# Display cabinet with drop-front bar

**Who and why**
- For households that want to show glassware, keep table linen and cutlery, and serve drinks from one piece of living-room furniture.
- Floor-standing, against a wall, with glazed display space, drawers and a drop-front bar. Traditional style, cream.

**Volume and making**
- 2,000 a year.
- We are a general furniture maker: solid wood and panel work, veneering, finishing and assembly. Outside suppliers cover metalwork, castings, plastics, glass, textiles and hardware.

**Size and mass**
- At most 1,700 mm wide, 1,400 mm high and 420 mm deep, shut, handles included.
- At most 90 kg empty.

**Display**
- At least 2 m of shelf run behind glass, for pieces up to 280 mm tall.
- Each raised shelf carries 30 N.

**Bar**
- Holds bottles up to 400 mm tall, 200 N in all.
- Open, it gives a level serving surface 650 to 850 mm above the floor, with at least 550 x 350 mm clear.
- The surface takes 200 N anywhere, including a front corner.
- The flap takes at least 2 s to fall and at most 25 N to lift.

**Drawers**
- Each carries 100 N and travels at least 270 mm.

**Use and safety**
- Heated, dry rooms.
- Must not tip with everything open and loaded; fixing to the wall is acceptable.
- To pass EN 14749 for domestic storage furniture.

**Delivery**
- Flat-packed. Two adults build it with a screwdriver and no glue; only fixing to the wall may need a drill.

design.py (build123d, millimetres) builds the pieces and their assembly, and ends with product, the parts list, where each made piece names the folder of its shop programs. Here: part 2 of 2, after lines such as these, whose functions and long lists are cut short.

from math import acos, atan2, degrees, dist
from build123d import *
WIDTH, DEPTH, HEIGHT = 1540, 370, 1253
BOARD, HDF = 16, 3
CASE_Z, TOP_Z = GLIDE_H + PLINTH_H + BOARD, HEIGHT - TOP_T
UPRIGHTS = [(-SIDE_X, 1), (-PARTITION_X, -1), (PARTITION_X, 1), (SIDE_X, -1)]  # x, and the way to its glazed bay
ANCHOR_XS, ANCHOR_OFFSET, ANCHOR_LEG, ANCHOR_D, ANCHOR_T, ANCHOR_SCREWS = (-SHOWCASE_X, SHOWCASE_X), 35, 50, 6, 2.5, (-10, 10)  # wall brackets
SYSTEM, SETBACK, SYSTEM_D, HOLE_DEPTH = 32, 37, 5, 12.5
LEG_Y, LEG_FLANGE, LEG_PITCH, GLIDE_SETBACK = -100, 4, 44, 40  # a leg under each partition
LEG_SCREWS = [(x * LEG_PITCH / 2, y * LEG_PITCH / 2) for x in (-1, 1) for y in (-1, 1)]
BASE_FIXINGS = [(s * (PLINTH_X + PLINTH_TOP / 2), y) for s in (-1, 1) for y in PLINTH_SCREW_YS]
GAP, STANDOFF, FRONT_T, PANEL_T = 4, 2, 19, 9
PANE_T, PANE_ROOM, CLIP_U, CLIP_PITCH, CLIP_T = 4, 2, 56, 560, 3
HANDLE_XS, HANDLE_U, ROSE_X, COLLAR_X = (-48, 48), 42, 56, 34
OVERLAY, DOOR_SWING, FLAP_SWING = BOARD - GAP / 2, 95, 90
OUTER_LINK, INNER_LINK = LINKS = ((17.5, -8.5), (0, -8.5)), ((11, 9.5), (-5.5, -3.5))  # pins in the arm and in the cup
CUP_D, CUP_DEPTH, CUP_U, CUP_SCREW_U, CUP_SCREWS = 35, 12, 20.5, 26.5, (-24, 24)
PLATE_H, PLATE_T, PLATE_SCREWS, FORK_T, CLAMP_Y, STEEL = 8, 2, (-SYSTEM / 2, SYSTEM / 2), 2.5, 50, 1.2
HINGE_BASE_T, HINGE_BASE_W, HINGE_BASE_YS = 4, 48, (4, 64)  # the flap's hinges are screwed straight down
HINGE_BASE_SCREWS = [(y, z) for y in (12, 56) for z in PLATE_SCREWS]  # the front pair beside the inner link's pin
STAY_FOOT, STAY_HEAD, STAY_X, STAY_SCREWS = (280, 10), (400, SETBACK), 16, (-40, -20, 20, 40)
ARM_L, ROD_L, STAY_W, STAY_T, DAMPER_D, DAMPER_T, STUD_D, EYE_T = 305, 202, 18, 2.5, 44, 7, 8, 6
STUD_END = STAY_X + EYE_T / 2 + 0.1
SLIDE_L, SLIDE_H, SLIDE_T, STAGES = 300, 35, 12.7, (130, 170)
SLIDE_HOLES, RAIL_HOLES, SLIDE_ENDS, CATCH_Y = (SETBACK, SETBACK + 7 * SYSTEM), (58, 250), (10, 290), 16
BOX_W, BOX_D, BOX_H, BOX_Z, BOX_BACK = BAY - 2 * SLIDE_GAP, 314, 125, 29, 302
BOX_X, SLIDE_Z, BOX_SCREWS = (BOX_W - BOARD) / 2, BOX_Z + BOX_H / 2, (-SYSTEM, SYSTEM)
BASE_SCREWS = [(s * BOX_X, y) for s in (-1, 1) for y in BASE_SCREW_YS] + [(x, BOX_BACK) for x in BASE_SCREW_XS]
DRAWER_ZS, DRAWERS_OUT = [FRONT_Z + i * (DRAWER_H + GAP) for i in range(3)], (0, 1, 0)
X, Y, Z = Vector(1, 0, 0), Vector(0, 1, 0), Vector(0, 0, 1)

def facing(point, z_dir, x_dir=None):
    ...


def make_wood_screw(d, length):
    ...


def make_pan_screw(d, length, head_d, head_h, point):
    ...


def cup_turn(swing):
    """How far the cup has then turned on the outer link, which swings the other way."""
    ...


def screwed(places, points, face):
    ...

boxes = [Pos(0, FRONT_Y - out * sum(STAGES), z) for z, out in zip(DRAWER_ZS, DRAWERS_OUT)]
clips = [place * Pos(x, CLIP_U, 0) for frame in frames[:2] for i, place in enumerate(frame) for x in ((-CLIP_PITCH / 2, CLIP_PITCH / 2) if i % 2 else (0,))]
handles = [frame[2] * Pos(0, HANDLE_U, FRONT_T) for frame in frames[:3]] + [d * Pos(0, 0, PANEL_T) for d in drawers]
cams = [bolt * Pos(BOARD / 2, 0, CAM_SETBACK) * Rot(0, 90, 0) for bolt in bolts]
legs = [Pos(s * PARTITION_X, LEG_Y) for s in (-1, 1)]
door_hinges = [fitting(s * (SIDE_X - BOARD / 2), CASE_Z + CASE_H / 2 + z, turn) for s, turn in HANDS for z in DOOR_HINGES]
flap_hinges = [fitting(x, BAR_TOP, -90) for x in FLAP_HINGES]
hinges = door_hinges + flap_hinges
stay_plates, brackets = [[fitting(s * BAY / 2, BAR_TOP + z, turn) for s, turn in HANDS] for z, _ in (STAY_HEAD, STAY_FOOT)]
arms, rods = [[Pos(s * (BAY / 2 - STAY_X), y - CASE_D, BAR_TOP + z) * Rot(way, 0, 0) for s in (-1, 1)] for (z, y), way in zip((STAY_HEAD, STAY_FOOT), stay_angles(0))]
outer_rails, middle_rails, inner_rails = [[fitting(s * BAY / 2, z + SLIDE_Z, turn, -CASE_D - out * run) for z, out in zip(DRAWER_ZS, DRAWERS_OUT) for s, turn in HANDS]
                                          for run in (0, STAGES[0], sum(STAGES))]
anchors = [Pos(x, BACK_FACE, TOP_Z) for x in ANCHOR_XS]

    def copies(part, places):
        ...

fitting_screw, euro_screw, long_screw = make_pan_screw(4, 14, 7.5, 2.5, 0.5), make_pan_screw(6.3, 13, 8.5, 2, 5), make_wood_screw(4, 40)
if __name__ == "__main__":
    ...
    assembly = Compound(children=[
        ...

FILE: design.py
        *copies(make_wood_screw(4, 16), screwed(legs, [(x, y, CASE_Z - BOARD - LEG_FLANGE) for x, y in LEG_SCREWS], -Z)),  # Leg screw
        *copies(long_screw, [Pos(x, y, CASE_Z) for x, y in BASE_FIXINGS]),  # Base screw
        *copies(long_screw, [b * facing((s * BOX_W / 2, BOX_BACK, SLIDE_Z + d), X * s) for b in boxes for s in (-1, 1) for d in BOX_SCREWS]),  # Box screw
        *copies(make_wood_screw(3, 20), screwed(boxes, [(x, y, BOX_Z - HDF) for x, y in BASE_SCREWS], -Z)),  # Bottom screw
        *copies(make_wood_screw(4, 16), screwed(flap_hinges, [(HINGE_BASE_T, y, z) for y, z in HINGE_BASE_SCREWS], X)),  # Flap hinge screw
        *copies(euro_screw, screwed(door_hinges, [(PLATE_T, SETBACK, z) for z in PLATE_SCREWS], X)),  # Plate screw
        *copies(euro_screw, screwed(stay_plates, [(PLATE_T, STAY_HEAD[1], z) for z in PLATE_SCREWS], X)),  # Stay plate screw
        *copies(euro_screw, screwed(outer_rails, [(STEEL, y, 0) for y in SLIDE_HOLES], X)),  # Slide screw
        *copies(fitting_screw, screwed(inner_rails, [(SLIDE_T - STEEL, y, 0) for y in RAIL_HOLES], -X)),  # Rail screw
        *copies(fitting_screw, screwed(hinges, [(CUP_SCREW_U - OVERLAY, STEEL - STANDOFF, z) for z in CUP_SCREWS], Y)),  # Cup screw
        *copies(fitting_screw, screwed(brackets, [(STAY_X, 0, z) for z in STAY_SCREWS], Y)),  # Stay screw
        *copies(fitting_screw, screwed(clips, [(0, 0, -CLIP_T)], -Z)),  # Clip screw
        *copies(fitting_screw, screwed(anchors, [(x, -ANCHOR_OFFSET, -ANCHOR_T) for x in ANCHOR_SCREWS], -Z)),  # Bracket screw
        *copies(make_pan_screw(4, 8, 8, 3.1, 3.1), screwed(door_hinges, [(PLATE_H + FORK_T, CLAMP_Y, 0)], X)),  # Clamp screw
        *copies(make_pan_screw(5, 8, 9.5, 3.7, 3.8), [p * facing((STUD_END, y, 0), X) for pair in zip(stay_plates, brackets) for p, (_, y) in zip(pair, (STAY_HEAD, STAY_FOOT))]),  # Eye screw
        *copies(make_pan_screw(4, 25, 8, 3.1, 3.1), screwed(handles[:3], [(x, 0, -FRONT_T) for x in HANDLE_XS], -Z)),  # Long handle screw
        *copies(make_pan_screw(4, 16, 8, 3.1, 3.1), screwed(handles[3:], [(x, 0, -PANEL_T) for x in HANDLE_XS], -Z)),  # Short handle screw
    ])

    def each(name, n=1, i=0):
        """The names in the i-th set of n copies."""
        return [f"{name}-{n * i + k + 1}" for k in range(n)]

    def put(names, way, travel=60):
        return {"put": names, "from": list(way), "travel": travel}

    def built(name, first, steps, way, travel=60):
        """Builds a group aside, and puts it in."""
        return [{"group": name, "steps": [{"put": first}, *steps]}, put(["@" + name], way, travel)]

    def lock(n, i):
        planes = {k: Plane(cams[k]) for k in range(n * i, n * i + n)}
        return [put([f"Cam-{k + 1}"], p.z_dir, 15) | {"turn": {"at": list(p.origin), "axis": list(p.z_dir), "angle": -180}} for k, p in planes.items()]

    def plates(n, i, way):
        return [put(each("Mounting plate", n, i), way), put(each("Plate screw", 2 * n, i), way), put(each("Clamp screw", n, i), way)]

    def members(pattern):
        return [name for step in pattern for name in step.get("put", []) + members(step.get("steps", [])) if name[0] != "@"]

    strips = [[f"Door bottom rail-{i}", f"{right}-{i}", f"Door top rail-{i}", f"{left}-{i}"] for i, right, left in ((1, "Door stile", "Hinge stile"), (2, "Hinge stile", "Door stile"))]
    strips += [[f"Flap {name}-1" for name in ("bottom rail", "right stile", "top rail", "left stile")]]
    strips += [[f"Drawer bottom rail-{i}", f"Drawer stile-{2 * i}", f"Drawer top rail-{i}", f"Drawer stile-{2 * i - 1}"] for i in (1, 2, 3)]

    def framed(i):
        """Two L halves, closed along the diagonal."""
        (bottom, right, top, left), pins = strips[i], [each("Mitre dowel", 2, 4 * i + k) for k in range(4)]
        return [put(pins[0], X + Z), put([right], X + Z), put(pins[1] + pins[3], Z - X),
                *built(f"half frame {i + 1}", [top], [put(pins[2], -X - Z), put([left], -X - Z)], Z - X)]

    def handled(i):
        return [put(each("Handle", 1, i), -Y), put(each("Long handle screw", 2, i) if i < 3 else each("Short handle screw", 2, i - 3), Y)]

    HINGE = ["Hinge cup", "Outer link", "Inner link", "Hinge arm"]
    FLAP_HINGE = ["Flap hinge cup", "Flap outer link", "Flap inner link", "Flap hinge base"]
    hinge_parts = [[each(name, 2, i) for name in names] for names, i in ((HINGE, 0), (HINGE, 1), (FLAP_HINGE, 0))]

    def hinged(i):
        return [put(sum(hinge_parts[i], []), Y), put(each("Cup screw", 4, i), Y)]

    def door_steps(i):
        return built(("left door", "right door")[i], strips[i][:1], [
            *framed(i), put(each("Pane", 1, i), Y), put(each("Pane clip", 6, i), Y), put(each("Clip screw", 6, i), Y), *hinged(i), *handled(i)], -Y, 120)

    flap_steps = built("flap", strips[2][:1], [
        *framed(2), put(["Flap panel-1"], Y), *hinged(2), *handled(2), put(each("Stay bracket", 2), Y), put(each("Stay screw", 8), Y)], -Y, 150)

    def drawer_steps(i):
        sides = [f"Drawer {hand} side-{i + 1}" for hand in ("left", "right")]
        box = [step for k, way in enumerate((-X, X)) for step in (
            put([sides[k]], way), put(each("Box screw", 2, 2 * i + k), way),
            put(each("Inner rail", 1, 2 * i + k) + each("Release lever", 1, 2 * i + k), way), put(each("Rail screw", 2, 2 * i + k), way))]
        return built(f"drawer {i + 1}", strips[3 + i][:1], [
            *framed(3 + i), put(each("Drawer panel", 1, i), Y), *handled(3 + i), put(each("Cam bolt", 2, 10 + i) + each("Dowel", 4, 5 + i), Y),
            *built(f"box {i + 1}", each("Drawer back", 1, i), box, Y), *lock(2, 10 + i),
            put(each("Drawer bottom", 1, i), Y, 330), put(each("Bottom screw", len(BASE_SCREWS), i), -Z)], -Y, 360)

    def shelved(k, way):
        return put(each("Shelf support", 4, k) + each("Suction cup", 4, k), way)

    def partition_steps(k, way):
        rails = [i for i in range(6) if i % 2 == k]
        return [put([f"{name} rail-{i + 1}" for i in rails for name in ("Outer", "Middle")], way), put([n for i in rails for n in each("Slide screw", 2, i)], way),
                put(each("Stay plate", 1, k), way), put(each("Stay plate screw", 2, k), way), put(each("Bumper", 2, k), -Y),
                shelved(1 + k, -way), put(each("Cam bolt", 2, 8 + k) + each("Dowel", 2, 8 + k), way)]

    cam_covers = [each("Cam cover", 2, k) + each("Cam cover", 2, 4 + k) for k in range(4)]
    order = [{"put": ["Bottom-1"]}, put(each("Foot dowel", 4), -Z)]
    for k, (hand, s) in enumerate((("Left", -1), ("Right", 1))):
        order += built(f"{hand} base", [f"{hand} plinth-1"], [put(each("Plinth dowel", 2, k), -X * s - Y), put([f"{hand} foot-1"], -X * s - Y)], -Z)
    order += [put(each("Base screw", 4), Z), put(each("Glide", 4) + each("Leg", 2), -Z), put(each("Leg screw", 8), -Z), put(each("Cam bolt", 8) + each("Dowel", 8), Z)]
    order += built("middle bay", ["Left partition-1"], [
        *partition_steps(0, X), *built("bar floor", ["Bar floor-1"], [put(each("Bar dowel", 6), -Z), put(each("Bar rail", 2), -Z)], X),
        *built("right partition", ["Right partition-1"], partition_steps(1, -X), X), *lock(4, 4)], Z)
    for k, (hand, way) in enumerate((("Left", X), ("Right", -X))):
        order += built(f"{hand} side", [f"{hand} side-1"], [*plates(2, k, way), shelved(3 * k, way)], Z)
    order += [*lock(8, 0), put(["Middle back-1"], Z, 1160), *flap_steps, put(each("Flap hinge screw", 8), Z)]

    for k, way in enumerate((X, -X)):  # the stays go on their studs while the bar is still open at the top
        order += [put(each("Stay arm", 1, k) + each("Stay rod", 1, k), way), put(each("Eye screw", 2, k), way),
                  *built(f"outer back {k + 1}", each("Outer back", 1, k), [put(each("Wall pad", 1, k), Y)], Z, 1160)]

    order += [put(each("Dowel", 8, 1), Z), *built("top", ["Top-1"], [put(each("Cam bolt", 8, 1), -Z)], Z), *lock(8, 1),
              *[put(covers, X * s) for covers, (_, s) in zip(cam_covers, UPRIGHTS)],
              put(each("Wall bracket", 2), -Z), put(each("Bracket screw", 4), -Z), put(each("Wall plug", 2), Y), put(each("Wall screw", 2), -Y, 400),
              put(each("Glass shelf", 4), -Y, 340), *door_steps(0), *door_steps(1), *drawer_steps(0), *drawer_steps(1), *drawer_steps(2)]

    def pivot(name, on, place, axis, **more):
        return {"name": name, "type": "hinge", "on": on, "moves": name, "at": list(place.position), "axis": list(axis), **more}

    # A front's joint is its cup on the outer link: 121 degrees there open a door by 95, and 118 lay the flap level
    OPEN = {"left door": cup_turn(DOOR_SWING), "right door": cup_turn(DOOR_SWING), "flap": cup_turn(FLAP_SWING)}
    bodies, joints, stops, loops = {"carcass": ["Bottom-1"]}, [], [], []
    for i, (name, axis, steps, stile, bumper) in enumerate((("left door", -Z, door_steps(0), "Door stile-1", "Bumper-2"), ("right door", Z, door_steps(1), "Door stile-2", "Bumper-4"),
                                                            ("flap", X, flap_steps, "Flap left stile-1", "Bumper-2"))):
        hinge, outer, inner = hinges[2 * i], f"{name} outer links", f"{name} inner links"
        cups, outers, inners, fixed = hinge_parts[i]
        bodies |= {name: [n for n in members(steps) if n not in outers + inners + fixed], outer: outers, inner: inners}
        joints += [pivot(outer, "carcass", hinge * Pos(*OUTER_LINK[0]), axis), pivot(inner, "carcass", hinge * Pos(*INNER_LINK[0]), axis),
                   # The hinges' springs draw a front shut and keep it there; beyond their reach the flap sinks on its dampers
                   pivot(name, outer, hinge * Pos(*OUTER_LINK[1]), axis, range=[0, OPEN[name]], holds_by=[cups[0], outers[0]])]
        loops += [{"between": [inner, name], "at": list((hinge * Pos(*INNER_LINK[1])).position), "axis": list(axis)}]
        stops += [{"joint": name, "at": 0, "between": [stile, bumper]},
                  {"joint": name, "at": OPEN[name], "between": ["Stay rod-1", "Stay arm-1"] if name == "flap" else [cups[0], inners[0]]}]
    for i, hand in enumerate(("left", "right")):
        upper, lower = f"{hand} stay arm", f"{hand} stay rod"
        bodies |= {upper: each("Stay arm", 1, i), lower: each("Stay rod", 1, i)}
        bodies["flap"] += each("Eye screw", 1, 2 * i + 1)
        joints += [pivot(upper, "carcass", arms[i], X), pivot(lower, upper, arms[i] * Pos(0, ARM_L), X)]
        loops += [{"between": [lower, "flap"], "at": list(rods[i].position), "axis": list(X)}]
    for i, out in enumerate(DRAWERS_OUT):
        drawer, left, right = f"drawer {i + 1}", f"left rail {i + 1}", f"right rail {i + 1}"
        bodies |= {drawer: members(drawer_steps(i)), left: each("Middle rail", 1, 2 * i), right: each("Middle rail", 1, 2 * i + 1)}
        for name, on, n, run, ends in ((left, "carcass", 2 * i + 1, STAGES[0], ["Outer rail"] * 2), (drawer, left, 2 * i + 1, STAGES[1], ["Inner rail", "Release lever"]),
                                       (right, "carcass", 2 * i + 2, STAGES[0], ["Outer rail"] * 2)):
            span = [-out * run, (1 - out) * run]
            joints += [{"name": name, "type": "slide", "on": on, "moves": name, "at": list(middle_rails[n - 1].position), "axis": [0, -1, 0], "range": span}]
            stops += [{"joint": name, "at": at, "between": [f"{end}-{n}", f"Middle rail-{n}"]} for at, end in zip(span, ends)]
        joints[-1]["after"] = {drawer: (1 - 2 * out) * STAGES[1]}  # it follows the drawer

    def drawn(n, share):
        return {f"drawer {n}": share * STAGES[1], f"left rail {n}": share * STAGES[0], f"right rail {n}": share * STAGES[0]}

    joins = [[*pair, "glue"] for pair in zip(each("Wall pad", 2), each("Outer back", 2))]
    for k, rail in enumerate(each("Bar rail", 2)):
        joins += [[rail, "Bar floor-1", "glue"]] + [[n, member, "glue"] for n in each("Bar dowel", 3, k) for member in (rail, "Bar floor-1")]
    for i, frame in enumerate(strips):
        for k in range(4):
            pair = frame[k], frame[(k + 1) % 4]
            joins += [[*pair, "glue"]] + [[n, member, "glue"] for n in each("Mitre dowel", 2, 4 * i + k) for member in pair]
    joins += [[panel, member, "glue"] for panel, frame in zip(["Flap panel-1"] + each("Drawer panel", 3), strips[2:]) for member in frame]
    for k, hand in enumerate(("Left", "Right")):
        foot, side = f"{hand} foot-1", f"{hand} plinth-1"
        joins += [[foot, side, "glue"]] + [[n, member, "glue"] for n in each("Plinth dowel", 2, k) for member in (foot, side)]
        joins += [[n, member, "glue"] for n in each("Foot dowel", 2, k) for member in (foot, "Bottom-1")]
        joins += [[n, member, "press"] for n, member in zip(each("Glide", 2, k), (side, foot))]
        joins += [[n, f"{hand} partition-1", "glue"] for n in each("Bumper", 2, k)]
    for k, panel in enumerate(("Left side-1", "Left partition-1", "Right partition-1", "Right side-1")):
        joins += [[n, panel, "press"] for n in each("Shelf support", 4, k)] + [[n, panel, "glue"] for n in cam_covers[k]]
        joins += [[f"Glass shelf-{k // 2 * 2 + level + 1}", n, "rests"] for level in (0, 1) for n in each("Suction cup", 2, 2 * k + level)]

    CREAM, NICKEL, ZINC = "#eee4e4 paint", "nickel", "zinc steel"
    BOARDS = ["Top", "Bottom", "Left side", "Right side", "Left partition", "Right partition", "Bar floor", "Bar rail", "Outer back", "Middle back", "Wall pad",
              "Left plinth", "Right plinth", "Left foot", "Right foot", "Door bottom rail", "Door top rail", "Hinge stile", "Door stile",
              "Flap bottom rail", "Flap top rail", "Flap left stile", "Flap right stile", "Flap panel", "Drawer bottom rail", "Drawer top rail",
              "Drawer stile", "Drawer panel", "Drawer left side", "Drawer right side", "Drawer back", "Drawer bottom"]
    FINISHES = {"Wall pad": "MDF"} | dict.fromkeys(["Outer back", "Middle back", "Drawer bottom"], "#f4f4f8 paint")

    def bought(names, label, material="steel", finish=ZINC, **more):
        return {name: {"bought": label, "material": material, "finish": finish, **more} for name in names}

    def cutting(d, pitch, length):
        return [{"male": True, "d": d, "pitch": -pitch, "from": [0, 0, 0], "to": [0, 0, -length]}]

    def stud_thread(y):
        return [{"male": False, "d": 5, "pitch": 0.8, "from": [STUD_END, y, 0], "to": [STUD_END - 10, y, 0]}]

    product = {
        "name": "Display cabinet with drop-front bar",
        "yearly": 2000,
        "pieces": {
            **{name: {"folder": name.lower().replace(" ", "_"), "material": "MDF", "finish": FINISHES.get(name, CREAM)} for name in BOARDS},
            "Handle": {"folder": "handle", "material": "zinc", "finish": "#4a423e nickel"},  # the plating is darkened and lacquered
            **bought(["Pane"], "toughened glass pane, 4 mm", "glass", "clear"),
            **bought(["Glass shelf"], "toughened glass shelf, 5 mm, polished edges", "glass", "#8cc4b4 clear glass"),
            **bought(["Pane clip"], "glass retainer clip", "PP", "white plastic"),
            **bought(["Shelf support"], "glass shelf support with suction cup, 5 mm peg", "zinc", NICKEL),
            **bought(["Suction cup"], "glass shelf support with suction cup, 5 mm peg", "TPE", "white rubber"),
            **bought(HINGE, "four-pivot slide-on cup hinge, 35 mm, 95 degrees, sprung shut with 1 N m", finish=NICKEL),
            **bought(FLAP_HINGE, "four-pivot flap hinge with four-hole screw-down base, 35 mm cup, sprung shut with 1 N m", finish=NICKEL),
            **bought(["Mounting plate"], "cruciform mounting plate, 32 mm", finish=NICKEL,
                     threads=[{"male": False, "d": 4, "pitch": 0.7, "from": [PLATE_H, CLAMP_Y, 0], "to": [0, CLAMP_Y, 0]}]),
            **bought(["Stay arm", "Stay rod"], "folding drop-flap stay, 505 open, with knee stop and one-way rotary damper, 2 N m at 10 rpm, free return", finish=NICKEL),
            **bought(["Stay plate"], "flap stay's cabinet plate, 8 mm stud", finish=NICKEL, threads=stud_thread(STAY_HEAD[1])),
            **bought(["Stay bracket"], "flap stay's four-hole flap bracket, 8 mm stud", finish=NICKEL, threads=stud_thread(STAY_FOOT[1])),
            **bought(["Outer rail", "Middle rail"], "full-extension ball slide 300 mm with hold-in detent, cabinet member"),
            **bought(["Inner rail"], "full-extension ball slide 300 mm, drawer member"),
            **bought(["Release lever"], "full-extension ball slide 300 mm, drawer member", "acetal (POM)", "black plastic", flexible=True),
            **bought(["Cam"], "cam connector housing 15 x 12", "zinc", "zinc"),
            **bought(["Cam cover"], "self-adhesive cam cover 20", "PVC", "#f6f0ee plastic"),
            **bought(["Cam bolt"], "cam connector bolt 34, for a 5 mm hole", threads=cutting(6, 2, 11)),
            **bought(["Dowel", "Foot dowel", "Bar dowel"], "fluted beech dowel 8 x 30", "beech", "beech"),
            **bought(["Mitre dowel", "Plinth dowel"], "fluted beech dowel 6 x 30", "beech", "beech"),
            **bought(["Glide"], "tap-in floor glide 16 x 3", "PP", "white plastic"),
            **bought(["Leg"], "adjustable plinth leg 80, four-hole flange", "ABS", "black plastic"),
            **bought(["Bumper"], "self-adhesive rubber buffer strip 14 x 25 x 2", "rubber", "white rubber"),
            **bought(["Wall bracket"], "anti-tip angle bracket 50 x 50 x 40"),
            **bought(["Wall plug"], "nylon wall plug 8 x 40", "PA6", "grey plastic"),
            **bought(["Wall screw"], "pan-head chipboard screw 5 x 60", threads=cutting(5, 2.2, 60)),
            "Leg screw": {"bought": "WOOD 4x16"}, "Flap hinge screw": {"bought": "WOOD 4x16"}, "Eye screw": {"bought": "ISO7045 M5x8"},
            "Base screw": {"bought": "WOOD 4x40"}, "Box screw": {"bought": "WOOD 4x40", "finish": "blackened steel"}, "Bottom screw": {"bought": "WOOD 3x20"},
            **bought(["Plate screw", "Stay plate screw", "Slide screw"], "Euro screw 6.3 x 13", threads=cutting(6.3, 2.2, 13)),
            **bought(["Rail screw", "Cup screw", "Stay screw", "Clip screw", "Bracket screw"], "pan-head chipboard screw 4 x 14", threads=cutting(4, 1.8, 14)),
            "Clamp screw": {"bought": "ISO7045 M4x8"}, "Long handle screw": {"bought": "ISO7045 M4x25"}, "Short handle screw": {"bought": "ISO7045 M4x16"},
        },
        "bodies": bodies, "joins": joins, "joints": joints, "stops": stops, "loops": loops, "order": order,
        "show": [{"move": drawn(2, -1), "seconds": 1},
                 {"move": OPEN, "seconds": 2},
                 {"move": drawn(1, 1), "seconds": 1},
                 {"move": dict.fromkeys(OPEN, 0) | drawn(1, 0), "seconds": 1.5},
                 {"move": drawn(2, 0), "seconds": 1}],
        "carries": [{"on": [n], "newtons": 30} for n in each("Glass shelf", 4)] + [{"on": ["Bar floor-1"], "newtons": 200}] + [{"on": [n], "newtons": 100} for n in each("Drawer bottom", 3)],
        "stands": False, "mounted": each("Wall plug", 2),  # it stands on the floor, and is screwed to the wall against tipping
        "spec": {"size": [WIDTH, None, HEIGHT], "grams": 75000, "loads": [{"joint": "flap", "newtons": 200}]},
    }
